Subject: 20-tonne bottle jack for truck and trailer crews

We supply hauliers and roadside repair crews, and we need a hand-pumped hydraulic bottle jack for 20 tonnes (196 kN). We expect to sell 50,000 a year. It goes to the cheap end of the market, so cost counts at every step.

The jacking pads on these vehicles sit between 240 mm (low trailer, flat tyre) and 300 mm off the ground. The jack has to slide under the lowest, and it must raise any of them by 120 mm without packing. Each pad has a round recess 50 mm across and 8 mm deep, and the jack's head must sit inside it.

One person carries and works it. With oil and lever it should weigh no more than 13 kg, and full load should need no more than 400 N at the hand. Jack and lever stow upright in a locker 260 mm high inside. Lowering must need no tool beyond what comes with the jack.

People will overload it. It must refuse to lift more than a quarter above its rating, and keep holding what it has already raised. We also want it to bear one and a half times its rating without yielding.

It will be used outdoors on hard standing, in rain and road dirt, from -10 to 40 °C. It should last 400 full lifts at rated load.

We are an ordinary jack maker. We have presses, welding, lathes, machining centres, grinding, heat treatment and a paint line. Foundries, forges, moulders, die casters, spring makers, tube and bar stockists and seal and fastener suppliers are all within reach.

---

**Getting under 240 mm and up to 428 mm**

The highest pad is at 300 mm, its recess goes 8 mm deeper and it must rise 120 mm, so the head has to reach 428 mm from a closed height under 240 mm. I first add up the height that gives no lift: 16.5 mm of base under the ram, 42.5 mm for seal and guide on the ram's foot, 20 mm of top nut, 5 mm of ram standing proud and a 13 mm saddle. That is 97 mm. A plain ram in a 240 mm jack therefore has 143 mm of stroke and reaches 383 mm, which is 45 mm short.

A second ram inside the first would reach. But it has to fit inside a ram of about 52 mm, and with a 40 mm bore it would run at 196,000 / 1,257 = 156 MPa, with another set of seals. I choose a screw in the ram instead, wound up by hand to meet the load. It adds 60 mm and also saves pumping through empty air. The jack is 235 mm closed, with 138 mm of hydraulic stroke and 433 mm fully out.

**Bore, plunger and the hand**

With a 60 mm bore the pressure is 196,000 / 2,827 = 69.3 MPa. A 10 mm plunger has 1/36 of that area and needs 5.44 kN. The lever turns about a pin 22 mm behind the plunger, with the middle of the hand 354 mm from that pin, so the hand gives 5,444 × 22 / 354 = 338 N. I estimate 370 N with friction.

The neighbouring sizes fail. A 50 mm bore or a 12 mm plunger each raises the hand force to about 487 N. A 70 mm bore sweeps 531 cm³, while its cylinder, at least 80 mm outside, leaves at most 485 cm³ of reservoir. An 8 mm plunger is easy on the hand but needs about 430 strokes for a full lift, against 275.

The lever that gives this force is 404 mm long and cannot stand in a 260 mm locker. A single 255 mm lever would need about 580 N. So I use two 222 mm tubes that overlap by 40 mm. A pip in the thick tube turns into an L-slot in the thin one, which leaves the thick tube's mouth a closed ring. At the socket's mouth the 21 × 3 mm tube carries 338 × 295 = 100 N·m, or 148 MPa, which suits S355. Two soft clips hold the tubes together for storage.

**Oil round the cylinder, valves in the base**

A separate tank would need pipes and room. I put the reservoir round the cylinder: a 112 mm shell of 2.66 mm steel. Between the base and the filler hole it holds about 560 cm³, against 390 cm³ swept.

The base carries cylinder, pump and valves, with the passages between them. Welded up, it would be a plate with several drilled blocks and many pressure joints. At 50,000 a year a sand casting in ductile iron is the better answer. It needs draft, fillets, stock on the seats, and straight drillings whose outer ends can be plugged.

The cylinder is 42CrMo4 tube, 75 mm outside, hardened to 30 HRC, with its bore finished afterwards. Hoop stress in the plain tube is 69.3 × 4.56 = 316 MPa. In the 68.96 mm pilot below its thread it is about 501 MPa, ignoring the base around it. I take yield as about 800 MPa.

The top nut, also cast, seats metal to metal on the cylinder's end. That squeezes the reservoir's two packings by a fifth and no more.

**Ram, seal and screw**

The ram is 42CrMo4 bar, turned, threaded, hardened to 30 HRC and ground to 51.92 mm. Its weakest ring, beside the 37.5 mm room under the thread, has 1,013 mm² and carries 194 MPa. A moulded TPU cup seals its foot. A hard acetal ring in the cup's heel closes the gap behind it, and a cast-iron bushing guides the ram in the bore. A truck tilts as one side rises, and with a bushing of 13.85 mm only 34 mm of length would guide the ram at full stroke. So the bushing is 25.85 mm long, which guides 46 mm and costs 12 mm of stroke. A 1 mm hole near the top of the cylinder spills the oil about 1 mm before the bushing meets the nut.

The extension screw is forged with its saddle, then turned and hardened. On its 28.8 mm core the load gives 301 MPa. Its Tr 36 × 6 thread has a lead angle of 3.3 degrees, so it does not unwind under load. A wire ring at its foot stops it from being wound right out.

**Pumping, holding, refusing, lowering**

The plunger runs in a barrel of hexagon bar. Under the barrel a turned cartridge holds the inlet ball, clamped between two copper rings. The socket is one folded sheet. It is held down by two links that rock up to 4.4 degrees, so the plunger can run straight. Socket and links are stamped from S355, which suits the volume and asks for one thickness in each piece and proper bend radii.

The outlet ball sits in the floor under the ram. The overload valve taps the pump's side of that ball, so it can spill oil while the load stays up. Its spring presses 135 N on a 1.5 mm seat: 135 / 1.77 = 76 MPa, or 110% of rating. The adjusting screw is locked with adhesive and covered by a cap.

Lowering is a screw on a 6 mm ball. A cross pin through its stem fits a notch in the thin lever tube, so the lever is the only tool. Left free, the screw would lose its O-ring's seal within three turns and come out after about six. So a 3 mm dowel pin, pressed into the base from the side, lies in a neck of the screw and stops it at 1.2 turns. The pin stands proud, so that pliers can pull it for service.

Balls, O-rings, circlip, shim ring, copper rings, clevis pins, split pins, spring pin, dowel pin and plugs are bought to standard sizes.

**Order of assembly**

1. Plug the base's drillings. Fit the cartridge between its copper rings and screw in the barrel.
2. Fit the overload seat, balls, release screw and its stop pin, poppet, spring and adjusting screw.
3. Drop in the outlet ball and screw in the cylinder on its O-ring, to 700 N·m.
4. Slide in the ram with bushing, back-up ring, cup, washer and circlip on its foot.
5. Add packing, reservoir, second packing and top nut. The nut gets 300 N·m, so that it undoes before the cylinder. Wind in the extension screw.
6. Fit the plunger, socket and links. Fill, bleed, set the overload valve and fit the cap.

**Check against the brief**

- Under a 240 mm pad: met, 235 mm.
- Raise any pad 120 mm: met. The lowest gets 137 mm of pumped stroke, once the screw is wound up into the recess; the highest gets 124 mm, from its recess floor at 308 mm to 432 mm.
- Head in a 50 × 8 mm recess: met. The saddle is 46 mm across and 13 mm high.
- Mass up to 13 kg: met, 11.4 kg plus 0.5 kg of oil.
- Hand force up to 400 N: not shown yet. It is 340 N at worst before friction, with the hand pressing square to the lever. The 370 N with friction is to be measured; if it passes 400 N, the tubes must be longer, for which the locker has room.
- Stowage in 260 mm: met. The jack is 235 mm high, or about 258 mm with its carry handle upright, and the clipped lever 225 mm.
- Lowering without extra tools: met, the thin tube's 5 mm notch turns the 4 mm cross pin.
- No lift beyond 125%, load held: met by calculation, at 110%. If someone breaks the lock, the screw can go in 1.3 mm further, to about 98 MPa, before its head bottoms.
- 150% without yielding: still open for one corner, which needs a proof load, and for the base. With the screw right down, the saddle bears on 416 mm² of the ram's rim: 471 MPa at rated load and 707 MPa at 150%. Unhardened, the ram would yield at about 420 MPa, and its rim would bed in until the thread took the load. Even a 48 mm saddle with the same chamfer would put 527 MPa on the rim at 150%, so the ram is hardened to the cylinder's 30 HRC, where a yield of about 800 MPa clears the 707. That adds a heat treatment before grinding. Elsewhere the screw sees 451 MPa, the ram's wall 290 MPa and the cylinder 474 MPa, or 752 MPa in its pilot if the base gave no support. With the oil's own 104 MPa that would reach yield, but the pilot fills its 0.04 mm of play at about 19 MPa, and the base then backs it. The corner under the ram's thread I estimate close to yield, so it needs a radius, and first samples need a proof load. The base's stresses are still to be calculated.
- -10 to 40 °C, rain and dirt: to be tested. Nitrile O-rings, a TPU cup, ISO 32 oil and paint are chosen for it. The ram and the plunger are bare steel, though, and need a finish against rust.
- 400 full lifts: to be tested. The thick lever tube's mouth is the limit; I estimate about 200,000 strokes, or 600 lifts.
- Cost: not costed; the pieces must be priced at 50,000 a year before release.

Some weaknesses remain. At full stroke only 46 mm of length guides the ram, so the jack takes upright, central loads only. How much tilt of the pad it bears is still to be tested. The jack must stand flat, not on the corners of its base. A full lift takes 275 strokes by geometry, and I estimate about 335 at rated load, with play and the oil's compression. The cup crosses the spill hole at the top and will wear there if often run out under load, as in 400 full lifts, so the hole's inner edge must be rounded. Controlled lowering is missed: the release is not metered, so it must be opened slowly. Even one turn could drop the truck in under a second, so it needs a throttle ahead of the ball, whose bore has to be found by test. An empty ram will then take longer to push down, most of all in cold oil, so the throttle must be sized for that too. Body weight on the lever's tip bends the tubes, and a hard pull up against the top stop can bend the links; both need stronger sections. The plain pivots want oil. The cylinder's O-ring has no back-up ring and relies on a pilot with 0.04 mm of play. With the carry handle upright there is only 18 mm over the saddle for fingers, so it must be made longer and fold down in the locker.

**Still to be done**

The model that follows still lacks the release's throttle and the other changes named above, and that holds it up. Samples with them must then take a proof load of 150%, a timed descent at rated load, an empty ram pushed down at -10 °C and a tilted pad at rated load. The hand force, the 400 lifts, and rain, dirt and heat are to be tested on them too. Before release the base's stresses must also be calculated and the pieces priced.

design.py (build123d, millimetres) builds the pieces and their assembly, and ends with product, the parts list, where each made piece names the folder of its shop programs. Part 1 of 2:

FILE: design.py
"""Hydraulic bottle jack, 20 t, with screw extension, carry handle and two-piece lever."""
from math import asin, cos, degrees, hypot, pi, radians, sin, sqrt, tan

from build123d import *


RATED_N, CLOSED_H, STROKE, SCREW_TRAVEL = 196000, 235, 138, 60
RAM_UP = 40

# Base casting
DRAFT, BLEND = 1.5, 1.5
PLATE_W, PLATE_FRONT, PLATE_BACK, PLATE_H, FRONT_R, BACK_R = 127, -80, 64, 9.5, 19, 26
RIM, RECESS = 6, 1.5
RING_D, RING_H = 121, 36
COLLAR_D, COLLAR_H = 84, 44  # carries the cylinder's thread
PAD_X, PAD_W, PAD_H = -66, 34, 31  # the casting is gated here
RIB_R, RIB_H = 3, 31
RIBS = ((-51, 82), (-129, 82), (48, 69), (132, 69))  # angle and reach
PUMP_X, BOSS_D, BOSS_H, WEB_FRONT, WEB_BACK = 74, 31, 45, -14.5, 10
PLUG_REACH, PLUG_TURN, PLUG_PAD_R = 19, 15, 6.5  # from the pump's axis; the pad is raised to hold the plugs of both suction and delivery drillings
LUG_W, LUG_R, LUG_Y, LUG_Z, LUG_DRILL = 17.5, 10, 21.5, 20, 27  # link lug; its drill runs on into the ring, to clear the pin's end

# Seats and passages in the base, none deeper than ten times its drill
FLOOR_Z, PILOT_D, PILOT_H, RELIEF_W = 20, 69, 3, 4
SUMP_D, SUMP_Z = 42, 16.5  # takes the ram's foot
GROOVE_D, GROOVE_W, GROOVE_Z = 109, 5.5, 32  # for the reservoir's foot
DELIVERY_Z, SUCTION_Z, WELL_R, WELL_D = 8, 20.5, 46.5, 4  # wells lead up into the reservoir
OUTLET_R, OUTLET_SEAT, DRAIN_Y = 28.5, 5.5, -27.5
CARTRIDGE_D, CARTRIDGE_SEAT = 19, 16
PORT_Y, PORT_TILT, PORT_R, OVERLOAD_X = -66, 18, 9.5, 22
JUNCTION_Y = (OVERLOAD_X - PUMP_X) * tan(radians(PLUG_TURN))  # the overload port meets the delivery drilling
PORT_Z = DELIVERY_Z + (JUNCTION_Y - PORT_Y) * tan(radians(PORT_TILT))
RELEASE_SEAT, OVERLOAD_FLOOR = 27, 35
RELEASE_BALL, CHECK_BALL, OVERLOAD_BALL = 6, 5, 3
RELEASE_HOLE, CHECK_HOLE, OUTLET_HOLE, POCKET_D = 4, 3, 3.6, 5.5
RELEASE_MOUTH, RELEASE_BORE, OVERLOAD_BORE = (12.5, 5), (11, 11.5), (12.5, 6.5)  # diameter and depth; in the wide mouth the O-ring passes clear of the stop pin's hole
LEAD_IN, LEAD_IN_ANGLE = 0.5, 30  # a side, where an O-ring enters its bore
RELEASE_M, OVERLOAD_M, SEAT_M, BARREL_M, PLUG_M, SET_M, CYLINDER_M = (10, 1), (12, 1), (8, 1), (22, 1.5), (8, 1), (10, 1.5), (72, 2)  # diameter and pitch
PLUG_L, PLUG_BALL, DELIVERY_D, PLUG_SEAT = 8, 8, 7.5, 13.5  # a set screw presses a ball into the mouth of the delivery drilling
POINT = 0.3  # height of a drill's point, in diameters

# Cylinder and ram
BORE, CYLINDER_D, CYLINDER_THREAD, TOP_THREAD, NOSE_D, NOSE_H = 60, 75, 25, 18, 64, 1.6
RAM_D, PLAY = 52, 0.08
SPIGOT_D = 40  # the ram's foot carries bushing and cup
CLIP_Z, CLIP_D, CLIP_SLOT, CLIP_T = 3.8, 37.5, 1.85, 1.75  # groove for a circlip DIN 471 40 x 1.75
SHIM_D, SHIM_T = 50, 1  # shim ring DIN 988 40 x 50 x 1, under the cup's inner lip
CUP_H, HEEL_RING, BUSHING_H = 10, 2.5, 25.85  # a hard back-up ring lies in the cup's heel
CUP_Z = CLIP_Z + CLIP_SLOT + SHIM_T
SHOULDER = CUP_Z + CUP_H + BUSHING_H
STOP_Z = SUMP_Z + SHOULDER + STROKE
CYLINDER_L, PILOT_PLAY = STOP_Z - FLOOR_Z, 0.04  # the top nut seats on the cylinder's end
KEY_W, KEY_H = 9.525, 2.5  # four 3/8 in slots in that end take the key that tightens it, and vent the room over the cup
BYPASS_D, BYPASS_Z = 1, SUMP_Z - FLOOR_Z + STROKE + CUP_Z - 1  # spills the oil at full stroke
SADDLE_D, SADDLE_H, NECK_D, NECK_H, NOTCH_W = 46, 13, 33, 6, 4
RAM_L = CLOSED_H - SADDLE_H - SUMP_Z
SCREW_D, LEAD, SCREW_ROOT, NUT_MINOR, NUT_MAJOR = 36, 6, 29, 30, 37  # Tr 36 x 6
THREAD_TIP, FLANK = 2, 15
MOUTH_H, MOUTH_LEAD, THREAD_END, ROOM_D = 7, 2.5, 55, 37.5  # depths in the ram
WIRE, STOP_RING_D, STOP_RING_ARC = 2, 31.3, 330
RING_GROOVE_D, RING_STEP_D, RING_GROOVE_W = 25.6, 27.2, 2.15  # the ring closes into the groove to pass the thread, then drops onto the step, where it cannot
RING_AT = THREAD_END + SCREW_TRAVEL + sqrt(WIRE**2 - (NUT_MINOR - STOP_RING_D + WIRE) ** 2) / 2
RING_STEP = (-RING_AT - WIRE / 2, -RING_AT - WIRE / 2 + RING_GROOVE_W)
RING_GROOVE = (RING_STEP[1] - 0.5, RING_STEP[1] - 0.5 + RING_GROOVE_W)
SCREW_L = THREAD_END + SCREW_TRAVEL + 5
SCREW_THREAD = (-NECK_H - RELIEF_W, 9 - SCREW_L)  # it runs out in a relief under the neck
RAM_HOLE = SCREW_L + 2

# Reservoir and top nut
SHEET = 2.66  # 12 gauge
TANK_D, TANK_SHOULDER_R, TANK_SHOULDER_Z, MOUTH_D = 112, 28, 176, 80.5
FOOT_PACKING_T, TOP_PACKING_T, SQUEEZED = 2.5, 1, 0.8  # free, and the share that is left with the top nut seated
FILLER_D, FILLER_BEAD, FILLER_Z = 9, 10, 167
FLANGE_D, FLANGE_Z, FLANGE_H = 87, 200, 5.5
NUT_AF, NUT_CORNER_D, NUT_TOP_D, NUT_TOP = 75, 83, 72, 217
SKIRT_D, WIPER_Z, WIPER_D, WIPER_W = 80, 201, 57.6, 4.2
SKIRT_Z = STOP_Z - TOP_THREAD + 1  # the nut seats before it reaches the end of the cylinder's thread
VENT_D, VENT_Z = 3, STOP_Z - RELIEF_W / 2  # joins the cylinder's slots to the reservoir
TANK_Z, TANK_TOP = GROOVE_Z + SQUEEZED * FOOT_PACKING_T, FLANGE_Z - SQUEEZED * TOP_PACKING_T

# Carry handle
STRAP_T, STRAP_W, HANDLE_L, HANDLE_GAP = 2.28, 15, 82, 1.2  # 13 gauge
STUD_Z, STUD_D, STUD_HEAD, STUD_HEAD_H = 173, 6, 9.5, 2
HANDLE_TURN, HANDLE_HANG = 9, 48  # about the jack's axis; from plumb
STRAP_END_R, STUD_HOLE, GRIP_R, GRIP_RUN = 9, 6.4, 6, 18  # the cupped grip runs out flat toward the corners
HANDLE_IN, STUD_L = TANK_D / 2 + HANDLE_GAP, HANDLE_GAP + STRAP_T + 0.4

# Pump
PLUNGER_D, BARREL_AF, BARREL_TOP, HEX_Z = 10, 22, 84, 49
BARREL_Z, BARREL_FLOOR, BARREL_PORT = 33.5, 3, 4
WASHER_D, WASHER_HOLE, WASHER_T = 18, 14.2, 1.5  # copper rings DIN 7603 14 x 18 x 1.5
CRUSH = 0.04  # the barrel presses the cartridge into both rings
CARTRIDGE_Z = CARTRIDGE_SEAT + WASHER_T - CRUSH
CARTRIDGE_H = BARREL_Z - WASHER_T + CRUSH - CARTRIDGE_Z
CENTRING_D, CARTRIDGE_TOP = 14, CARTRIDGE_H + 0.5  # centres the upper copper ring
WAIST_D, WAIST, INLET_X, INLET_SEAT, THROUGH_X = 16, (1, 5.5), -3.75, 5, 4.25
CARTRIDGE_GLAND = (16.6, 8.5, 10.5)  # O-ring grooves: diameter, from, to
PLUNGER_GLAND = (6.7, 5, 9)
RELEASE_GLAND = (8.6, 7.5, 9.5)
OVERLOAD_GLAND = (10.1, 2, 4)
BACKUP_T = 1.4
O_RINGS = {"Cylinder": (NOSE_D, 2), "Top": (51, 3.5), "Cartridge": (16, 1.5), "Plunger": (6.5, 2), "Release": (8.5, 1.5), "Overload": (10, 1.5)}  # bore and cord
PIN_D, PLUNGER_PIN_L, LINK_PIN_L, PIN_END = 8, 24, 30, 3.5  # clevis pins ISO 2341 B 8
PIN_HOLE, PIN_Z, PIN_FLOAT = 8.3, 95, 0.8  # half the end play of the links' pins
ARM, ARM_RISE, SWING = 22, 2.5, 52  # from the plunger's pin to the links' upper pin, back and up; the lever's swing
PLUNGER_Z, PLUNGER_PLAY, PLUNGER_CHAMFER = BARREL_Z + BARREL_FLOOR, 0.04, 1.5
PLUNGER_HEAD_D, PLUNGER_HEAD_AF, PLUNGER_HEAD_CHAMFER = 20, 12, 4  # the eye is as high as it is wide, with two flats between the socket's cheeks
PLUNGER_L = PIN_Z + PLUNGER_HEAD_D / 2 - PLUNGER_Z
LINK_T, LINK_W, EYE_R, NECK_R = 3.04, 12, 8, 4  # 11 gauge
LINK_L = hypot(LUG_Y - ARM, PIN_Z + ARM_RISE - LUG_Z)
ARM_UP = Vector(ARM, ARM_RISE).rotate(Axis.Z, -SWING)
LINK_LEAN = degrees(asin((LUG_Y - ARM_UP.X) / LINK_L))  # at the top of the stroke, where it is greatest
PUMP_STROKE = ARM_RISE - ARM_UP.Y

# Lever socket, wrapped from one sheet; places count from the plunger's pin
SOCKET_BORE, SOCKET_RISE, SOCKET_FRONT, SOCKET_BACK, CHEEK_Z = 22, 24, -37, 29, -9.5
WRAP, NOSE_WRAP, BEND_R = 125, 150, 4  # degrees round from the top; under the mouth the sheet closes into a welded fin
NOSE_END, FIN_Z, FIN_RAKE, SLIT = -24, -7, 6, 3  # slits part fin, tabs and cheeks
TAB_Y, TAB_Z, TAB_ANGLE, TAB_FLAT = -9.5, 6, 35, 8  # the cheeks turn in toward the fin
FINGER_W, FINGER_Z = 5, 19  # two fingers behind the tube stop the lever
EAR_AT, EAR_W, EAR_FLAT = 20, 10, 3  # two ears land on the links' back edges and end the upstroke
CHEEK_GAP = 12.5
LINK_X = CHEEK_GAP / 2 + SHEET + 0.25

# Release and overload valves; lengths run inward from the face of their boss
STEM_D, STEM_OUT, CROSS_PIN_AT, CROSS_PIN_TURN = 8, 13, 8.5, 30
CROSS_PIN_D, CROSS_PIN_L, CROSS_PIN_WALL, CROSS_PIN_CHAMFER, CROSS_PIN_SLOT = 4, 20, 0.8, 0.75, 0.48  # spring pin ISO 8752 4 x 20
RELEASE_THREAD, RELEASE_NOSE_D = (10.5, 18), 5.5
STOP_PIN_D, STOP_PIN_L, STOP_PIN_AT, RELEASE_TRAVEL = 3, 22, 3.25, 1.2  # the pin lies in the release screw's neck and lets it out this far
RELEASE_NECK = (6.4, 1.2, STOP_PIN_AT + STOP_PIN_D / 2 + RELEASE_TRAVEL)  # diameter, from, to
STOP_PIN_X, STOP_PIN_Y = -12.5, (RELEASE_NECK[0] + STOP_PIN_D) / 2 + 0.2  # its outer end stands proud of the boss
OVERLOAD_OUT, OVERLOAD_THREAD, SLOT_W, SLOT_H = 6, (5.2, 11.5), 1.587, 1.5  # a 1/16 in slot
SEAT_D, SEAT_HEAD, SEAT_SHANK, SEAT_POCKET, SEAT_DEPTH, OVERLOAD_HOLE = 10.5, 2.5, 7, 3.5, 4.5, 1.5  # the overload ball's seat is screwed in
SPRING_D, SPRING_WIRE, SPRING_L, SPRING_FREE, SPRING_COILS = 9, 1.6, 17.5, 22, 5.5  # 135 N, which opens at 760 bar
POPPET_D, POPPET_T, POPPET_GUIDE_D, POPPET_NOSE_D = 9, 1.5, 5.3, 2.8
POPPET_LIFT = 2  # the screw's head bottoms 1.3 further in, at 990 bar, so it can never clamp the poppet
CAP_D, CAP_H, CAP_TOP = 15.5, 6.5, 1.7
BEAD_D, BEAD_GROOVE = 11.6, (-4, -2)  # the cap's bead snaps into the screw's head

# Lever
TUBE_L, THICK_D, THICK_WALL, THIN_D, THIN_WALL = 222, 21, 3, 17, 2.5
JOINT_L, JOINT_D, FORK_W, FORK_H = 40, 17.4, 5, 7
PIP_AT, PIP_D, PIP_L, PIP_HEAD, PIP_H = 8, 3, 5, 5.2, 1.8
BAYONET_W, BAYONET_SIDE = 4.763, 3  # the pip turns into this 3/16 in L-slot in the thin tube, so that the thick one's mouth is a closed ring
TUBE_PITCH, HOOP_H, HOOP_WALL, HOOP_LIP, HOOP_GRIP = 20, 14, 1.2, 1.5, 0.6  # the soft hoops are moulded under size
HOOPS = ((-TUBE_PITCH / 2, THIN_D), (TUBE_PITCH / 2, THICK_D))
LEVER_AT, LEVER_TURN = (118, -117), -33

UP = (Align.CENTER, Align.CENTER, Align.MIN)
DOWN = (Align.CENTER, Align.CENTER, Align.MAX)


def port(x):
    """The mouth of a valve port; its z points inward."""
    return Plane((x, PORT_Y, PORT_Z), (1, 0, 0), (0, cos(radians(PORT_TILT)), -sin(radians(PORT_TILT))))


def plugged(z):
    """The mouth of a drilling that crosses the pump's axis; its z points inward."""
    way = Vector(1, 0, 0).rotate(Axis.Z, PLUG_TURN)
    return Plane(Vector(PUMP_X, 0, z) + way * PLUG_REACH, (0, 0, 1), -way)


def crossing(r):
    """Where those drillings first come within r of the ram's axis."""
    along = PUMP_X * cos(radians(PLUG_TURN)) - sqrt(r**2 - (PUMP_X * sin(radians(PLUG_TURN))) ** 2)
    return tuple(plugged(0).offset(PLUG_REACH + along).origin)[:2]


def downward(x, y, z):
    return Plane((x, y, z), (1, 0, 0), (0, 0, -1))


def port_z(y):
    return PORT_Z - (y - PORT_Y) * tan(radians(PORT_TILT))


def seated(ball, hole):
    """How far a ball's centre stands off the edge of its seat."""
    return sqrt(ball**2 - hole**2) / 2


def seat(d, hole, depth):
    """The drilling whose point leaves a seat's edge at that depth."""
    return d, depth - POINT * (d - hole)


# Each passage: its mouth, its drillings (diameter, depth), and its threads with their depths
OVERLOAD_WELL_Y = -sqrt(WELL_R**2 - OVERLOAD_X**2)
CORE_D, CORE_DEPTH = BARREL_M[0] - BARREL_M[1], 15.5
PASSAGES = {
    "pump": (downward(PUMP_X, 0, BOSS_H), [(CORE_D, CORE_DEPTH), (CARTRIDGE_D, BOSS_H - CARTRIDGE_SEAT), (5, BOSS_H - DELIVERY_Z)], [(BARREL_M, 13)]),
    "delivery": (plugged(DELIVERY_Z), [seat(8.5, DELIVERY_D, PLUG_SEAT), (DELIVERY_D, 71.5)], [(SET_M, 10.5)]),
    "suction": (plugged(SUCTION_Z), [(7, 14), (5.5, 50)], [(PLUG_M, 12)]),
    "release": (port(0), [RELEASE_MOUTH, RELEASE_BORE, (9, 21), seat(7, RELEASE_HOLE, RELEASE_SEAT), (RELEASE_HOLE, 38)], [(RELEASE_M, 19)]),
    "overload": (port(OVERLOAD_X), [OVERLOAD_BORE, (11, OVERLOAD_FLOOR), (7, 55)], [(OVERLOAD_M, 16), (SEAT_M, OVERLOAD_FLOOR + SEAT_SHANK + 2)]),
    "outlet": (downward(*crossing(OUTLET_R), FLOOR_Z), [seat(POCKET_D, OUTLET_HOLE, OUTLET_SEAT), (OUTLET_HOLE, 9.5)], []),
    "drain": (downward(0, DRAIN_Y, FLOOR_Z), [(WELL_D, FLOOR_Z - port_z(DRAIN_Y))], []),
    "suction well": (downward(*crossing(WELL_R), RING_H), [(WELL_D, RING_H - SUCTION_Z)], []),
    "release well": (downward(0, -WELL_R + 1, RING_H), [(WELL_D, RING_H - port_z(-WELL_R))], []),
    "overload well": (downward(OVERLOAD_X, OVERLOAD_WELL_Y, RING_H), [(WELL_D, RING_H - port_z(OVERLOAD_WELL_Y))], []),
}
FLAT_FLOORS = (BOSS_H - CARTRIDGE_SEAT, OVERLOAD_FLOOR)  # the depths at which cartridge and overload seat bear
LEAD_INS = {"pump": (CARTRIDGE_D, CORE_DEPTH + POINT * (CORE_D - CARTRIDGE_D - 2 * LEAD_IN)), "release": (RELEASE_BORE[0], RELEASE_MOUTH[1] + POINT * (RELEASE_MOUTH[0] - RELEASE_BORE[0] - 2 * LEAD_IN)), "overload": (OVERLOAD_BORE[0], 0)}  # bore, and depth of its mouth
LEAD_IN_L = LEAD_IN / tan(radians(LEAD_IN_ANGLE))
LUG_HOLE = Plane((PUMP_X + LUG_W / 2, LUG_Y, LUG_Z), z_dir=(-1, 0, 0))
STOP_PIN = port(0).location * Pos(STOP_PIN_X, STOP_PIN_Y, STOP_PIN_AT) * Rot(Y=90)  # its z runs into the boss


def section(*points):
    """Half the section of a round piece, from (diameter, z) points."""
    with BuildSketch(Plane.XZ) as sketch:
        with BuildLine():
            Polyline([(d / 2, z) for d, z in points], close=True)
        make_face()
    return sketch.sketch


def groove(d, start, end, outer=100):
    return section((d, start), (outer, start), (outer, end), (d, end))


def drilling(mouth, d, depth, point=POINT):
    return mouth * revolve(section((0, -1), (d, -1), (d, depth), (0, depth + point * d)), Axis.Z, mode=Mode.PRIVATE)


def arch(plane, r, drop):
    """A round-topped section with drafted sides."""
    a = radians(DRAFT)
    side, foot = (r * cos(a), r * sin(a)), r / cos(a) + drop * tan(a)
    with BuildSketch(plane) as sketch:
        with BuildLine():
            Polyline((-side[0], side[1]), (-foot, -drop), (foot, -drop), side)
            ThreePointArc(side, (0, r), (-side[0], side[1]))
        make_face()
    return sketch.sketch


def thread_turn(root, crest):
    """One turn of the trapezoidal groove, which starts on +x at z = 0."""
    half = THREAD_TIP / 2 + abs(crest - root) / 2 * tan(radians(FLANK))
    shape = section((root, -THREAD_TIP / 2), (crest, -half), (crest, half), (root, THREAD_TIP / 2))
    with BuildPart() as turn:
        with BuildLine() as helix:
            Helix(LEAD, LEAD, root / 2)
        sweep(shape, helix.line, is_frenet=True)
    return turn.part


def pad(x, y, w, length, h):
    """A drafted block with rounded edges."""
    with BuildPart() as block:
        with BuildSketch(Pos(x, y)):
            RectangleRounded(w, length, 2 * BLEND)
        extrude(amount=h, taper=DRAFT)
        fillet(block.edges().group_by(Axis.Z)[-1], BLEND)
    return block.part

def base_casting():
    with BuildPart() as plate:
        with BuildSketch(Pos(0, (PLATE_FRONT + PLATE_BACK) / 2)) as outline:
            Rectangle(PLATE_W, PLATE_BACK - PLATE_FRONT)
            fillet(outline.vertices().group_by(Axis.Y)[0], FRONT_R)
            fillet(outline.vertices().group_by(Axis.Y)[-1], BACK_R)
        extrude(amount=PLATE_H, taper=DRAFT)
        with BuildSketch(Plane.XY.offset(PLATE_H)):
            add(outline.sketch)
            offset(amount=-RIM)
        extrude(amount=-RECESS, taper=45, mode=Mode.SUBTRACT)
        levels = plate.edges().group_by(Axis.Z)
        fillet(levels[-1] + levels[-3], BLEND)
    with BuildPart() as ports:
        for x in (0, OVERLOAD_X):
            extrude(arch(Plane.XZ.offset(45) * Pos(x, PORT_Z), PORT_R, PORT_Z), 30)
        with Locations((OVERLOAD_X / 2, -60)):
            Box(OVERLOAD_X, 30, PORT_Z + 3, align=UP)
        fillet(ports.edges().filter_by(Axis.Y).filter_by_position(Axis.Z, PORT_Z + 2, PORT_Z + 4), BLEND)
        split(bisect_by=port(0))
        fillet(ports.faces().sort_by(Axis.Y)[0].edges().filter_by_position(Axis.Z, 1, RING_H), BLEND)
    with BuildPart() as boss:
        with BuildSketch(Pos(PUMP_X, 0)):
            Circle(BOSS_D / 2)
        extrude(amount=BOSS_H, taper=DRAFT)
        fillet(boss.edges().group_by(Axis.Z)[-1], BLEND)
    with BuildPart() as plug_pad:
        extrude(arch(Plane.YZ.offset(PLUG_REACH) * Pos(0, SUCTION_Z), PLUG_PAD_R, SUCTION_Z), -14)
        split(bisect_by=Plane((PLUG_REACH, 0, 0), z_dir=(-1, 0, -tan(radians(DRAFT)))))
    ribs = []
    for angle, reach in RIBS:
        with BuildPart() as rib:
            slope = Vector(reach - TANK_D / 2, 0, PLATE_H - RECESS - RIB_H)
            extrude(arch(Plane.YZ.offset(TANK_D / 2) * Pos(0, RIB_H - RIB_R), RIB_R, RIB_H), slope.length + 5, slope)
            split(bisect_by=Plane.XY)
        ribs.append(Rot(Z=angle) * rib.part)
    with BuildPart() as casting:
        with BuildSketch() as ring:  # with the web that leads to the pump
            Circle(RING_D / 2)
            with Locations((0, WEB_FRONT)):
                Rectangle(PUMP_X, WEB_BACK - WEB_FRONT, align=Align.MIN)
            fillet(ring.vertices().filter_by_position(Axis.X, RING_D / 3, RING_D / 2), 3)
        extrude(amount=RING_H, taper=DRAFT)
        fillet(casting.edges().group_by(Axis.Z)[-1].filter_by(lambda e: e.center().X < PUMP_X - 1), BLEND)
        with BuildSketch(Plane.XY.offset(RING_H)):
            Circle(COLLAR_D / 2)
        extrude(amount=COLLAR_H - RING_H, taper=DRAFT)
        fillet(casting.faces().filter_by(Plane.XY).sort_by(Axis.Z)[1].inner_wires().edges(), 2)
        gate, lug = pad(PAD_X + 9, 0, 18, PAD_W, PAD_H), pad(PUMP_X, LUG_Y - 5, LUG_W, 2 * LUG_R + 10, LUG_Z + LUG_R)
        plugs = Pos(PUMP_X, 0) * Rot(Z=PLUG_TURN) * plug_pad.part
        for feature, r in ((ports.part, 1.2), (gate, BLEND), (boss.part, BLEND), (plugs, 1.2), (lug, 1.2), *((rib, 2) for rib in ribs)):
            before = casting.part
            add(feature)
            fillet(new_edges(before, feature, combined=casting.part).filter_by_position(Axis.Z, 1, BOSS_H), r)
        with BuildPart(mode=Mode.PRIVATE) as foot:  # the blend into the plate
            add(casting.part)
            Cylinder(PUMP_X + 2 * PLUG_REACH, PLATE_H - RECESS, align=UP)
            floor = foot.faces().filter_by(Plane.XY).filter_by_position(Axis.Z, 1, PLATE_H)[0]
            fillet(floor.inner_wires().edges(), 1)
            extrude(offset(outline.sketch, -RIM / 2, mode=Mode.PRIVATE), PLATE_H + 1, mode=Mode.INTERSECT)
        add(foot.part)
        add(plate.part)
    return casting.part

def make_base():
    with BuildPart() as base:
        add(base_casting())
        d, pilot = CYLINDER_M[0], FLOOR_Z + PILOT_H
        revolve(section((0, SUMP_Z), (SUMP_D, SUMP_Z), (SUMP_D, FLOOR_Z), (PILOT_D, FLOOR_Z), (PILOT_D, pilot), (d + 0.5, pilot), (d + 0.5, pilot + RELIEF_W),
                        (d, pilot + RELIEF_W), (d, COLLAR_H), (0, COLLAR_H)), Axis.Z, mode=Mode.SUBTRACT)
        revolve(groove(GROOVE_D - GROOVE_W, GROOVE_Z, RING_H, GROOVE_D + GROOVE_W), Axis.Z, mode=Mode.SUBTRACT)
        for mouth, drills, threads in PASSAGES.values():
            for d, depth in drills:
                add(drilling(mouth, d, depth, 0 if depth in FLAT_FLOORS else POINT), mode=Mode.SUBTRACT)
            for (d, _), depth in threads:
                add(drilling(mouth, d, depth, 0), mode=Mode.SUBTRACT)
        for name, (d, depth) in LEAD_INS.items():
            with Locations(PASSAGES[name][0].offset(depth)):
                Cone(d / 2 + LEAD_IN, d / 2, LEAD_IN_L, align=UP, mode=Mode.SUBTRACT)
        add(drilling(LUG_HOLE, PIN_HOLE, LUG_DRILL), mode=Mode.SUBTRACT)
        add(drilling(STOP_PIN, STOP_PIN_D, STOP_PIN_L + 0.5), mode=Mode.SUBTRACT)
    return base.part


def make_cylinder():
    d, top, pilot = CYLINDER_M[0], CYLINDER_L, PILOT_D - PILOT_PLAY
    with BuildPart() as cylinder:
        revolve(section((BORE, 0), (NOSE_D - 0.8, 0), (NOSE_D, 0.4), (NOSE_D, NOSE_H), (pilot, NOSE_H), (pilot, PILOT_H + 1), (d, PILOT_H + 2.5), (d, CYLINDER_THREAD + 3), (CYLINDER_D, CYLINDER_THREAD + 4.5),
                        (CYLINDER_D, top - CYLINDER_THREAD + 2.5), (d, top - CYLINDER_THREAD + 4), (d, top - 1.5), (d - 3, top), (BORE + 2, top), (BORE, top - 3)), Axis.Z)
        with BuildSketch(Plane.XY.offset(top)):
            for angle in (0, 90):
                Rectangle(CYLINDER_D, KEY_W, angle)
        extrude(amount=-KEY_H, mode=Mode.SUBTRACT)
        with Locations(Plane.XZ.offset(-BORE / 2) * Pos(0, BYPASS_Z)):
            Cylinder(BYPASS_D / 2, CYLINDER_D - BORE + 2, mode=Mode.SUBTRACT)
    return cylinder.part


def tank_form(wall, foot):
    """The reservoir's outside, or its inside one wall further in, closed at the top."""
    with BuildPart() as form:
        with BuildSketch(Plane.XZ * Pos(0, foot)) as half:
            Rectangle(TANK_D / 2 - wall, TANK_SHOULDER_Z + TANK_SHOULDER_R - wall - foot, align=Align.MIN)
            fillet(half.vertices().group_by(Axis.Y)[-1].sort_by(Axis.X)[-1], TANK_SHOULDER_R - wall)
        revolve(axis=Axis.Z)
    return form.part


def make_reservoir():
    with BuildPart() as reservoir:
        add(tank_form(0, TANK_Z))
        add(tank_form(SHEET, TANK_Z), mode=Mode.SUBTRACT)
        split(bisect_by=Plane.XY.offset(TANK_TOP), keep=Keep.BOTTOM)
        Cylinder(MOUTH_D / 2, TANK_TOP, align=UP, mode=Mode.SUBTRACT)
        with Locations(Plane.XZ.offset(-TANK_D / 2) * Pos(0, FILLER_Z)):
            Cylinder(FILLER_D / 2, 4 * SHEET, mode=Mode.SUBTRACT)
    return reservoir.part


def nut_head():
    """The flange and hexagon, which stay as cast."""
    hex_z = FLANGE_Z + FLANGE_H
    with BuildPart() as head:
        with BuildSketch(Plane.XY.offset(hex_z)):
            RegularPolygon(NUT_AF / 2, 6, major_radius=False)
        extrude(amount=NUT_TOP - hex_z, taper=3)
        with Locations((0, 0, FLANGE_Z)):
            Cylinder(FLANGE_D, FLANGE_H, align=UP)
        fillet(head.edges().filter_by(GeomType.LINE).filter_by_position(Axis.Z, hex_z - 1, hex_z + 1), 2)
        with BuildSketch(Plane.XZ) as outline:
            with BuildLine():
                Polyline((0, FLANGE_Z), (FLANGE_D / 2, FLANGE_Z), (FLANGE_D / 2 - 0.2, hex_z - 0.6), (NUT_CORNER_D / 2, hex_z + 0.4), (NUT_CORNER_D / 2 - 0.5, NUT_TOP - 5), (NUT_TOP_D / 2, NUT_TOP), (0, NUT_TOP), close=True)
            make_face()
            fillet(outline.vertices().filter_by_position(Axis.Y, hex_z - 1, hex_z + 1), 1.5)
        revolve(axis=Axis.Z, mode=Mode.INTERSECT)
    return head.part


def make_top_nut():
    d = CYLINDER_M[0]
    with BuildPart() as nut:
        add(nut_head())
        revolve(section((0, SKIRT_Z), (SKIRT_D - 2, SKIRT_Z), (SKIRT_D, SKIRT_Z + 1), (SKIRT_D, FLANGE_Z), (0, FLANGE_Z)), Axis.Z)
        revolve(section((0, SKIRT_Z), (d, SKIRT_Z), (d, STOP_Z - RELIEF_W), (d + 0.5, STOP_Z - RELIEF_W), (d + 0.5, STOP_Z), (RAM_D, STOP_Z), (RAM_D, NUT_TOP), (0, NUT_TOP)), Axis.Z, mode=Mode.SUBTRACT)
        revolve(groove(0, WIPER_Z, WIPER_Z + WIPER_W, WIPER_D), Axis.Z, mode=Mode.SUBTRACT)
        with Locations(Plane.XZ.offset(-SKIRT_D / 2) * Pos(0, VENT_Z)):
            Cylinder(VENT_D / 2, SKIRT_D - d + 1, mode=Mode.SUBTRACT)
    return nut.part


def make_ram():
    d, spigot, top = RAM_D - PLAY, SPIGOT_D - PLAY, RAM_L
    with BuildPart() as ram:
        revolve(section((0, 0), (spigot - 2, 0), (spigot, 1), (spigot, SHOULDER), (d, SHOULDER), (d, top - 5), (d - 3, top), (ROOM_D, top), (ROOM_D, top - MOUTH_H), (NUT_MINOR + 3, top - MOUTH_H),
                        (NUT_MINOR, top - MOUTH_H - MOUTH_LEAD), (NUT_MINOR, top - THREAD_END), (ROOM_D, top - THREAD_END), (ROOM_D, top - RAM_HOLE), (0, top - RAM_HOLE)), Axis.Z)
        revolve(groove(CLIP_D, CLIP_Z, CLIP_Z + CLIP_SLOT), Axis.Z, mode=Mode.SUBTRACT)
        turn = thread_turn(NUT_MAJOR, NUT_MINOR - 1)
        for k in range(1, THREAD_END // LEAD + 2):
            add(Pos(Z=top - LEAD * (k + 0.5)) * turn, mode=Mode.SUBTRACT)
    return ram.part


def make_extension_screw():
    start, end = SCREW_THREAD
    with BuildPart() as screw:
        revolve(section((0, SADDLE_H), (SADDLE_D - 2, SADDLE_H), (SADDLE_D, SADDLE_H - 1), (SADDLE_D, 1), (SADDLE_D - 2, 0), (NECK_D, 0), (NECK_D, -NECK_H), (SCREW_ROOT - 0.2, -NECK_H), (SCREW_ROOT - 0.2, start), (SCREW_D, start),
                        (SCREW_D, end + 3.5), (SCREW_ROOT - 0.2, end), (SCREW_ROOT - 0.2, -SCREW_L + 1), (SCREW_ROOT - 2.2, -SCREW_L), (0, -SCREW_L)), Axis.Z)
        for ring in (groove(RING_STEP_D, *RING_STEP), groove(RING_GROOVE_D, *RING_GROOVE)):
            revolve(ring, Axis.Z, mode=Mode.SUBTRACT)
        turn = thread_turn(SCREW_ROOT, SCREW_D + 1)
        for k in range(2, SCREW_L // LEAD):
            add(Pos(Z=-LEAD * k) * turn, mode=Mode.SUBTRACT)
        for side in (Plane.XZ, Plane.YZ):  # crossed grip grooves
            with BuildSketch(side * Pos(0, SADDLE_H)):
                RegularPolygon(NOTCH_W / 2, 4)
            extrude(amount=SADDLE_D, both=True, mode=Mode.SUBTRACT)
    return screw.part


def make_stop_ring():
    with BuildPart() as ring:
        Torus((STOP_RING_D - WIRE) / 2, WIRE / 2, major_angle=STOP_RING_ARC)
    return ring.part


def make_bushing():
    d = BORE - PLAY
    with BuildPart() as bushing:
        revolve(section((SPIGOT_D, 0), (d, 0), (d, BUSHING_H - 0.5), (d - 1, BUSHING_H), (SPIGOT_D + 2, BUSHING_H), (SPIGOT_D, BUSHING_H - 1)), Axis.Z)
    return bushing.part


def make_cup_seal():
    heel, step = BORE - 2 * HEEL_RING, CUP_H - HEEL_RING
    with BuildPart() as cup:  # both lips stand out into what they seal
        revolve(section((SPIGOT_D - 0.8, 0), (SPIGOT_D + 5.5, 0), (SPIGOT_D + 8, CUP_H / 2), (BORE - 6, CUP_H / 2), (BORE - 3, 0), (BORE + 0.8, 0),
                        (BORE - 0.1, CUP_H / 2), (BORE - 0.2, step), (heel, step), (heel, CUP_H), (SPIGOT_D + 0.2, CUP_H), (SPIGOT_D, CUP_H / 2)), Axis.Z)
    return cup.part


def make_barrel():
    d, length, foot = BARREL_M[0], BARREL_TOP - BARREL_Z, HEX_Z - BARREL_Z
    with BuildPart() as barrel:
        with BuildSketch():
            RegularPolygon(BARREL_AF / 2, 6, major_radius=False)
        extrude(amount=length)
        revolve(section((0, 0), (d - 3, 0), (d - 0.1, 1.5), (d - 0.1, foot), (d + 4, foot + 5), (d + 4, length - 1.5), (d - 1, length), (0, length)), Axis.Z, mode=Mode.INTERSECT)
        revolve(section((0, 0), (BARREL_PORT, 0), (BARREL_PORT, BARREL_FLOOR), (PLUNGER_D - 0.2, BARREL_FLOOR), (PLUNGER_D - 0.2, BARREL_FLOOR + 1), (PLUNGER_D, BARREL_FLOOR + 1),
                        (PLUNGER_D, length - 2), (PLUNGER_D + 1.4, length), (0, length)), Axis.Z, mode=Mode.SUBTRACT)
    return barrel.part


def make_plunger():
    d, c, head, corner = PLUNGER_D - PLUNGER_PLAY, PLUNGER_CHAMFER, PLUNGER_HEAD_D, PLUNGER_HEAD_CHAMFER
    neck = PLUNGER_L - head
    with BuildPart() as plunger:
        revolve(section((0, 0), (d - c, 0), (d, c), (d, neck - c), (head - 2 * corner, neck), (head, neck + corner), (head, PLUNGER_L - corner), (head - 2 * corner, PLUNGER_L), (0, PLUNGER_L)), Axis.Z)
        Box(PLUNGER_HEAD_AF, 2 * head, PLUNGER_L, align=UP, mode=Mode.INTERSECT)
        revolve(groove(*PLUNGER_GLAND), Axis.Z, mode=Mode.SUBTRACT)
        with Locations(Plane.YZ * Pos(0, PIN_Z - PLUNGER_Z)):
            Cylinder(PIN_HOLE / 2, 2 * d, mode=Mode.SUBTRACT)
    return plunger.part


CARTRIDGE_HOLES = [
    (downward(INLET_X, 0, CARTRIDGE_TOP), *seat(POCKET_D, CHECK_HOLE, INLET_SEAT)),
    (downward(INLET_X, 0, CARTRIDGE_TOP), CHECK_HOLE, CARTRIDGE_TOP - sum(WAIST) / 2),
    (Plane((-WAIST_D / 2, 0, sum(WAIST) / 2), z_dir=(1, 0, 0)), CHECK_HOLE, WAIST_D / 2 + INLET_X + 1),
    (downward(THROUGH_X, 0, CARTRIDGE_TOP), CHECK_HOLE, CARTRIDGE_TOP + 1),
]


def make_cartridge():
    with BuildPart() as cartridge:
        Cylinder((CARTRIDGE_D - 0.15) / 2, CARTRIDGE_H, align=UP)
        chamfer(cartridge.edges().filter_by(GeomType.CIRCLE), 0.3)
        Cylinder(CENTRING_D / 2, CARTRIDGE_TOP, align=UP)
        for ring in (groove(WAIST_D, *WAIST), groove(*CARTRIDGE_GLAND)):
            revolve(ring, Axis.Z, mode=Mode.SUBTRACT)
        for hole in CARTRIDGE_HOLES:
            add(drilling(*hole), mode=Mode.SUBTRACT)
    return cartridge.part


def path(start, heading, moves):
    """A line of lengths, and (radius, angle) for bends."""
    with BuildLine(mode=Mode.PRIVATE) as middle:
        at, way = Vector(start), Vector(heading)
        for move in moves:
            edge = JernArc(at, way, *move) if isinstance(move, tuple) else Line(at, at + way * move)
            at, way = edge @ 1, edge % 1
    return middle.line, at


def strip(plane, start, heading, moves, t):
    """The section of bent sheet, from its middle line."""
    with BuildSketch(plane) as sketch:
        trace(path(start, heading, moves)[0], t)
    return sketch.sketch


# The socket's section along its middle line, from the top: tube, flat and cheek, or tube, flat, nose, flat and fin
TUBE_MID, BEND_MID, CHEEK_X = (SOCKET_BORE + SHEET) / 2, BEND_R + SHEET / 2, (CHEEK_GAP + SHEET) / 2


def flank(x, angle, *moves):
    """The moves, the flat that then leads to an upright wall at x, and the bend into that wall; also the z where it starts."""
    turn, top = (BEND_MID, angle - 90), (0, SOCKET_RISE + TUBE_MID)
    flat = (x - path(top, (1, 0), [*moves, turn])[1].X) / cos(radians(angle))
    return [*moves, flat, turn], path(top, (1, 0), [*moves, flat, turn])[1].Y


CHEEK_MOVES, CHEEK_TOP = flank(CHEEK_X, WRAP, (TUBE_MID, -WRAP))
NOSE_MOVES, FIN_TOP = flank(SHEET / 2, NOSE_WRAP, *CHEEK_MOVES[:2], (BEND_MID, WRAP - NOSE_WRAP))
EAR = Pos(ARM, ARM_RISE) * Rot(Z=SWING + LINK_LEAN - 90) * Pos(EAR_AT, LINK_W / 2)  # in the side view: its x runs down the links, at the top of the stroke
FINGER_Y = SOCKET_BACK + SLIT


def make_socket():
    top, lip = (0, SOCKET_RISE + TUBE_MID), TAB_Z + SLIT
    with BuildPart() as socket:
        for front, back, moves in ((SOCKET_FRONT, NOSE_END, [*NOSE_MOVES, FIN_TOP - FIN_Z]),
                                   (NOSE_END, NOSE_END + SLIT, [CHEEK_MOVES[0], CHEEK_MOVES[1] / 2]),
                                   (NOSE_END + SLIT, SOCKET_BACK, [*CHEEK_MOVES, CHEEK_TOP - lip])):
            extrude(strip(Plane.XZ.offset(-back), top, (1, 0), moves, SHEET), back - front)
        with BuildSketch(Plane.YZ):
            Polygon((SOCKET_FRONT, FIN_TOP), (SOCKET_FRONT, FIN_Z), (SOCKET_FRONT + FIN_RAKE, FIN_Z), align=None)
        extrude(amount=CHEEK_X, both=True, mode=Mode.SUBTRACT)
        ear = [tuple((EAR * Pos(0, y)).position)[:2] for y in (0, EAR_W)]
        with BuildSketch(Plane.YZ.offset(CHEEK_GAP / 2)):
            Polygon((TAB_Y, CHEEK_Z), (ARM, CHEEK_Z), *ear, (FINGER_Y + FINGER_W, FINGER_Z), (FINGER_Y, FINGER_Z), (FINGER_Y, lip), (TAB_Y + SLIT / 2, lip), (TAB_Y + SLIT / 2, TAB_Z), (TAB_Y, TAB_Z), align=None)
            with Locations((0, 0), (ARM, ARM_RISE)):
                Circle(PIN_HOLE / 2, mode=Mode.SUBTRACT)
        extrude(amount=SHEET)
        extrude(strip(Plane.XY.offset(CHEEK_Z), (CHEEK_X, TAB_Y), (0, -1), [(BEND_MID, -TAB_ANGLE), TAB_FLAT], SHEET), TAB_Z - CHEEK_Z)
        extrude(strip(Plane(Plane.YZ.location * EAR * Rot(X=-90)), (0, -CHEEK_X), (1, 0), [(BEND_MID, -90), EAR_FLAT], SHEET), EAR_W)
        mirror(about=Plane.YZ)
    return socket.part

def make_link():
    with BuildPart() as link:
        with BuildSketch() as outline:
            with Locations((0, 0), (LINK_L, 0)):
                Circle(EYE_R)
            Rectangle(LINK_L, LINK_W, align=(Align.MIN, Align.CENTER))
            fillet(outline.vertices().filter_by(lambda v: abs(v.Y) > 1), NECK_R)
            with Locations((0, 0), (LINK_L, 0)):
                Circle(PIN_HOLE / 2, mode=Mode.SUBTRACT)
        extrude(amount=LINK_T)
    return link.part


def bail(width):
    """The carry handle's strap, its grip cupped away from the fingers."""
    t, corner, mid = STRAP_T, HANDLE_IN - STRAP_T, GRIP_R + STRAP_T / 2
    level, turn = t / 2 - HANDLE_L, degrees(width / 2 / mid)
    with BuildPart() as strap:
        extrude(strip(Plane.XZ, (corner, level), (1, 0), [(1.5 * t, 90), HANDLE_L + STRAP_END_R - 2 * t], t), width / 2, both=True)
        with BuildSketch(Plane.YZ.offset(corner) * Pos(0, level)):
            Rectangle(width, t)
        with BuildSketch(Plane.YZ.offset(corner - GRIP_RUN) * Pos(0, level - mid)) as cupped:
            with BuildLine():
                CenterArc((0, 0), mid, 90 - turn, 2 * turn)
            trace(line_width=t)
        loft()
        extrude(cupped.sketch, corner - GRIP_RUN, (-1, 0, 0))
        mirror(about=Plane.YZ)
    return strap.part


def make_carry_handle():
    with BuildPart() as handle:
        with BuildSketch(Plane.YZ):
            Circle(STRAP_END_R)
            Rectangle(2 * STRAP_END_R, 2 * HANDLE_L, align=(Align.CENTER, Align.MAX))
            Circle(STUD_HOLE / 2, mode=Mode.SUBTRACT)
        extrude(amount=2 * HANDLE_IN, both=True)
        add(bail(STRAP_W), mode=Mode.INTERSECT)
    return handle.part


def make_stud():
    with BuildPart() as stud:
        Cylinder(STUD_D / 2, STUD_L, align=UP)
        with Locations((0, 0, STUD_L)):
            Cylinder(STUD_HEAD / 2, STUD_HEAD_H, align=UP)
        fillet(stud.edges().group_by(Axis.Z)[-1], 1.2)
    return stud.part


def make_filler_plug():
    neck = SHEET + 0.3
    with BuildPart() as plug:
        revolve(section((0, 3), (11, 3), (15, 1.5), (15, 0), (FILLER_D + 0.4, 0), (FILLER_D + 0.4, -neck), (FILLER_BEAD, -neck - 0.7), (FILLER_D - 1.5, -neck - 4), (4, -neck - 4), (4.5, -1), (0, -1)), Axis.Z)
    return plug.part


RELEASE_TIP = RELEASE_SEAT - seated(RELEASE_BALL, RELEASE_HOLE) - RELEASE_BALL / 2
OVERLOAD_TIP = OVERLOAD_FLOOR - SEAT_HEAD + SEAT_DEPTH - seated(OVERLOAD_BALL, OVERLOAD_HOLE) - OVERLOAD_BALL / 2


def make_release_screw():
    d, collar, (start, end) = RELEASE_M[0], RELEASE_BORE[0] - 0.1, RELEASE_THREAD
    head, (neck, outer, inner) = RELEASE_MOUTH[0] - 0.1, RELEASE_NECK
    with BuildPart() as screw:
        revolve(section((0, -STEM_OUT), (STEM_D - 1, -STEM_OUT), (STEM_D, 0.5 - STEM_OUT), (STEM_D, -1), (head, -1), (head, outer), (neck, outer), (neck, inner), (collar, inner), (collar, start), (d, start), (d, end - 0.7), (d - 1.4, end),
                        (RELEASE_NOSE_D, end), (RELEASE_NOSE_D, RELEASE_TIP), (0, RELEASE_TIP)), Axis.Z)
        for ring in (groove(*RELEASE_GLAND), groove(d - 1.5, start, start + 2)):
            revolve(ring, Axis.Z, mode=Mode.SUBTRACT)
        with Locations(Plane.YZ * Pos(0, -CROSS_PIN_AT)):
            Cylinder(CROSS_PIN_D / 2, 2 * STEM_D, mode=Mode.SUBTRACT)
    return screw.part

def make_overload_screw():
    d, head, (start, end) = OVERLOAD_M[0], OVERLOAD_BORE[0] - 0.1, OVERLOAD_THREAD
    with BuildPart() as screw:
        revolve(section((0, -OVERLOAD_OUT), (head - 1, -OVERLOAD_OUT), (head, 0.5 - OVERLOAD_OUT), (head, start), (d, start), (d, end - 0.8), (d - 1.6, end), (0, end)), Axis.Z)
        for ring in (groove(BEAD_D, *BEAD_GROOVE), groove(*OVERLOAD_GLAND), groove(d - 2, start, start + 1.5)):
            revolve(ring, Axis.Z, mode=Mode.SUBTRACT)
        with Locations((0, 0, -OVERLOAD_OUT)):
            Box(2 * d, SLOT_W, SLOT_H, align=UP, mode=Mode.SUBTRACT)
    return screw.part


def make_overload_seat():
    d, face = SEAT_M[0], Plane.XY.offset(-SEAT_HEAD)
    with BuildPart() as plug:
        revolve(section((0, -SEAT_HEAD), (SEAT_D, -SEAT_HEAD), (SEAT_D, 0), (d, 0), (d, SEAT_SHANK - 0.8), (d - 1.6, SEAT_SHANK), (0, SEAT_SHANK)), Axis.Z)
        revolve(groove(d - 1.4, 0, 1.5), Axis.Z, mode=Mode.SUBTRACT)
        for hole in ((SEAT_POCKET, SEAT_DEPTH), (OVERLOAD_HOLE, SEAT_HEAD + SEAT_SHANK)):
            add(drilling(face, *hole, 0), mode=Mode.SUBTRACT)
        with Locations(face):
            Box(2 * d, SLOT_W, SLOT_H, align=UP, mode=Mode.SUBTRACT)
    return plug.part


POPPET_AT = OVERLOAD_THREAD[1] + SPRING_L
POPPET_TAIL, POPPET_TIP = POPPET_LIFT - SPRING_L, OVERLOAD_TIP - POPPET_AT


def make_poppet():
    with BuildPart() as poppet:
        revolve(section((0, POPPET_TAIL), (POPPET_GUIDE_D, POPPET_TAIL), (POPPET_GUIDE_D, 0), (POPPET_D, 0), (POPPET_D, POPPET_T), (POPPET_NOSE_D + 1.5, POPPET_T), (POPPET_NOSE_D, POPPET_T + 1.5), (POPPET_NOSE_D, POPPET_TIP), (0, POPPET_TIP)), Axis.Z)
    return poppet.part


CAP_AT = CAP_H - CAP_TOP - OVERLOAD_OUT


def make_cap():
    bore, floor, bead = OVERLOAD_BORE[0] - 0.1, CAP_TOP - CAP_H, sum(BEAD_GROOVE) / 2 - CAP_AT
    with BuildPart() as cap:
        with BuildSketch():
            Circle(CAP_D / 2)
        extrude(amount=-CAP_H, taper=1)
        fillet(cap.edges().group_by(Axis.Z)[0], 1)
        revolve(section((0, floor), (bore, floor), (bore, bead - 1), (BEAD_D, bead - 0.4), (BEAD_D, bead + 0.2), (bore, bead + 1), (bore + 0.2, 0), (0, 0)), Axis.Z, mode=Mode.SUBTRACT)
        fillet(cap.faces().filter_by(Plane.XY).sort_by(Axis.Z)[1].edges(), 0.5)
    return cap.part


def make_ring(outer, inner, h):
    with BuildPart() as ring:
        with BuildSketch():
            Circle(outer / 2)
            Circle(inner / 2, mode=Mode.SUBTRACT)
        extrude(amount=h)
    return ring.part


FOOT_PACKING = (GROOVE_D + GROOVE_W - 1, GROOVE_D - GROOVE_W + 1, FOOT_PACKING_T)
TOP_PACKING = (FLANGE_D - 0.5, SKIRT_D + 0.2, TOP_PACKING_T)


PIP = Plane.ZX.offset(THICK_D / 2) * Pos(TUBE_L - JOINT_L + PIP_AT, 0)


def make_thick_tube():
    with BuildPart() as tube:
        add(make_ring(THICK_D, THICK_D - 2 * THICK_WALL, TUBE_L))
        with Locations((0, 0, TUBE_L)):
            Cylinder(JOINT_D / 2, JOINT_L, align=DOWN, mode=Mode.SUBTRACT)
        with Locations(PIP):
            Cylinder(PIP_D / 2, PIP_L, align=DOWN, mode=Mode.SUBTRACT)
    return tube.part


def make_thin_tube():
    with BuildPart() as tube:
        add(make_ring(THIN_D, THIN_D - 2 * THIN_WALL, TUBE_L))
        Box(2 * THIN_D, FORK_W, FORK_H, align=UP, mode=Mode.SUBTRACT)  # takes the release screw's cross pin
        with BuildSketch(Plane.XZ * Pos(0, TUBE_L - PIP_AT)):
            for end in ((0, PIP_AT), (BAYONET_SIDE, 0)):
                SlotCenterPoint(Vector(end) / 2, end, BAYONET_W)
        extrude(amount=-THIN_D, mode=Mode.SUBTRACT)
    return tube.part


def make_clip():
    with BuildPart() as clip:
        for x, d in HOOPS:
            with BuildSketch(Pos(x, 0, HOOP_H)):
                Circle(d / 2 + HOOP_WALL + 0.2)
            extrude(amount=-HOOP_H, taper=0.6)
        for x, d in HOOPS:
            with Locations((x, 0, HOOP_LIP)):
                Cone((d - HOOP_GRIP) / 2, (d - HOOP_GRIP) / 2 + 0.12, HOOP_H - HOOP_LIP, align=UP, mode=Mode.SUBTRACT)
            with Locations((x, 0)):
                Cone(d / 2 - HOOP_LIP, d / 2 - HOOP_LIP + 0.2, HOOP_LIP, align=UP, mode=Mode.SUBTRACT)
    return clip.part


# Bought parts
def make_o_ring(name):
    bore, cord = O_RINGS[name]
    with BuildPart() as ring:
        Torus((bore + cord) / 2, cord / 2)
    return ring.part


def make_ball(d):
    with BuildPart() as ball:
        Sphere(d / 2)
    return ball.part


def make_plug(d):
    """The taper plug and the set screw, with a socket of half their size."""
    with BuildPart() as plug:
        Cylinder(d / 2, PLUG_L, align=DOWN)
        chamfer(plug.edges().filter_by(GeomType.CIRCLE), 0.6)
        with BuildSketch():
            RegularPolygon(d / 4, 6, major_radius=False)
        extrude(amount=-4, mode=Mode.SUBTRACT)
    return plug.part


def make_pip():
    with BuildPart() as pip:
        with BuildSketch(Plane.XZ):
            with BuildLine():
                TangentArc((0, PIP_H), (PIP_HEAD / 2, 0), tangent=(1, 0))
                Polyline((PIP_HEAD / 2, 0), (PIP_D / 2, 0), (PIP_D / 2, 0.9 - PIP_L), (PIP_D / 2 - 0.35, -PIP_L), (0, -PIP_L), (0, PIP_H))
            make_face()
        revolve(axis=Axis.Z)
    return pip.part


def make_clevis_pin(length):
    with BuildPart() as pin:
        revolve(section((0, 3), (12, 3), (14, 2), (14, 0), (PIN_D, 0), (PIN_D, 2 - length), (PIN_D - 1.6, -length), (0, -length)), Axis.Z)
        with Locations(Plane.XZ * Pos(0, PIN_END - length)):
            Cylinder(1, 2 * PIN_D, mode=Mode.SUBTRACT)
    return pin.part


def make_split_pin():
    with BuildPart() as pin:
        for side in (1, -1):
            extrude(strip(Plane.XZ, (side * 0.35, 0.6), (0, -1), [PIN_D + 0.6, (1.75, side * 60), 6], 0.8), 0.6, both=True)
        with Locations(Plane.XZ * Pos(0, 2)):
            Cylinder(1.75, 1.2)
            Cylinder(0.9, 1.2, mode=Mode.SUBTRACT)
    return pin.part


def make_circlip():
    inner = CLIP_D / 2
    with BuildPart() as clip:
        with BuildSketch():
            with Locations((0, 0.9)):
                Circle(inner + 3.5)
            with Locations((0, -inner)):
                Rectangle(15.6, 12)
            Circle(inner + 6, mode=Mode.INTERSECT)
            Circle(inner, mode=Mode.SUBTRACT)
            with Locations((0, -inner)):
                Rectangle(5.6, 14, mode=Mode.SUBTRACT)
            with Locations((-5.3, -21.6), (5.3, -21.6)):
                Circle(1.25, mode=Mode.SUBTRACT)
        extrude(amount=CLIP_T)
    return clip.part


def make_backup_ring():
    with BuildPart() as ring:
        revolve(groove(PLUNGER_GLAND[0], 0, BACKUP_T, PLUNGER_D - PLUNGER_PLAY), Axis.Z, 357)
    return ring.part


def make_stop_pin():
    with BuildPart() as pin:
        Cylinder(STOP_PIN_D / 2, STOP_PIN_L, align=UP)
        chamfer(pin.edges().filter_by(GeomType.CIRCLE), 0.4)
    return pin.part


def make_cross_pin():
    with BuildPart() as pin:
        with Locations((0, 0, -CROSS_PIN_L / 2)):
            Cylinder(CROSS_PIN_D / 2, CROSS_PIN_L)
            chamfer(pin.edges().filter_by(GeomType.CIRCLE), CROSS_PIN_CHAMFER, 0.5 * CROSS_PIN_WALL)
            Cylinder(CROSS_PIN_D / 2 - CROSS_PIN_WALL, CROSS_PIN_L, mode=Mode.SUBTRACT)
        with Locations((0, -CROSS_PIN_D / 2, -CROSS_PIN_L / 2)):
            Box(CROSS_PIN_SLOT, CROSS_PIN_D, CROSS_PIN_L, mode=Mode.SUBTRACT)
    return pin.part


if __name__ == "__main__":
    ram = Pos(Z=SUMP_Z + RAM_UP)
    screw = ram * Pos(Z=RAM_L + SCREW_TRAVEL)
    tank = Rot(Z=HANDLE_TURN)
    release, overload = port(0).location, port(OVERLOAD_X).location
    plunger, cartridge = Pos(PUMP_X, 0, PLUNGER_Z), Pos(PUMP_X, 0, CARTRIDGE_Z)
    link_out = LINK_X + LINK_T
    link = Plane((PUMP_X, LUG_Y, LUG_Z), (0, ARM - LUG_Y, PIN_Z + ARM_RISE - LUG_Z), (1, 0, 0)).location
    pins = [(Plane.YZ.offset(PUMP_X + x) * Pos(y, z) * Rot(Z=90), length)
            for x, y, z, length in ((LINK_X, 0, PIN_Z, PLUNGER_PIN_L), (link_out + PIN_FLOAT, LUG_Y, LUG_Z, LINK_PIN_L), (link_out + PIN_FLOAT, ARM, PIN_Z + ARM_RISE, LINK_PIN_L))]
    plug_ball = plugged(DELIVERY_Z).offset(PLUG_SEAT - seated(PLUG_BALL, DELIVERY_D)).location * Rot(X=180)
    lever = Pos(*LEVER_AT) * Rot(Z=LEVER_TURN)
    thick = lever * Pos(TUBE_PITCH / 2, 0, HOOP_LIP)
    inlet_ball = Vector(PUMP_X + INLET_X, 0, CARTRIDGE_Z + CARTRIDGE_TOP - INLET_SEAT + seated(CHECK_BALL, CHECK_HOLE))
    outlet_ball = Vector(*crossing(OUTLET_R), FLOOR_Z - OUTLET_SEAT + seated(CHECK_BALL, OUTLET_HOLE))
    check_ball, washer, clip, stud = make_ball(CHECK_BALL), make_ring(WASHER_D, WASHER_HOLE, WASHER_T), make_clip(), make_stud()

    assembly = Compound(children=[
        make_base(),  # Base-1
        plugged(SUCTION_Z).offset(0.6).location * Rot(X=180) * make_plug(PLUG_M[0]),  # Suction plug-1
        plug_ball * make_ball(PLUG_BALL),  # Plug ball-1
        plug_ball * Pos(Z=PLUG_BALL / 2 + PLUG_L) * make_plug(SET_M[0]),  # Set screw-1
        Pos(Z=FLOOR_Z) * make_cylinder(),  # Cylinder-1
        Pos(Z=FLOOR_Z + NOSE_H / 2) * make_o_ring("Cylinder"),  # Cylinder O-ring-1
        Pos(Z=GROOVE_Z) * make_ring(*FOOT_PACKING),  # Foot packing-1
        tank * make_reservoir(),  # Reservoir-1
        tank * Pos(0, TANK_D / 2, FILLER_Z) * Rot(X=-90) * make_filler_plug(),  # Filler plug-1
        *[tank * Rot(Z=turn) * Pos(TANK_D / 2, 0, STUD_Z) * Rot(Y=90) * stud for turn in (0, 180)],  # Handle stud
        tank * Pos(Z=STUD_Z) * Rot(X=HANDLE_HANG) * make_carry_handle(),  # Carry handle-1
        Pos(Z=FLANGE_Z - TOP_PACKING_T) * make_ring(*TOP_PACKING),  # Top packing-1
        make_top_nut(),  # Top nut-1

        Pos(Z=WIPER_Z + WIPER_W / 2) * make_o_ring("Top"),  # Top O-ring-1
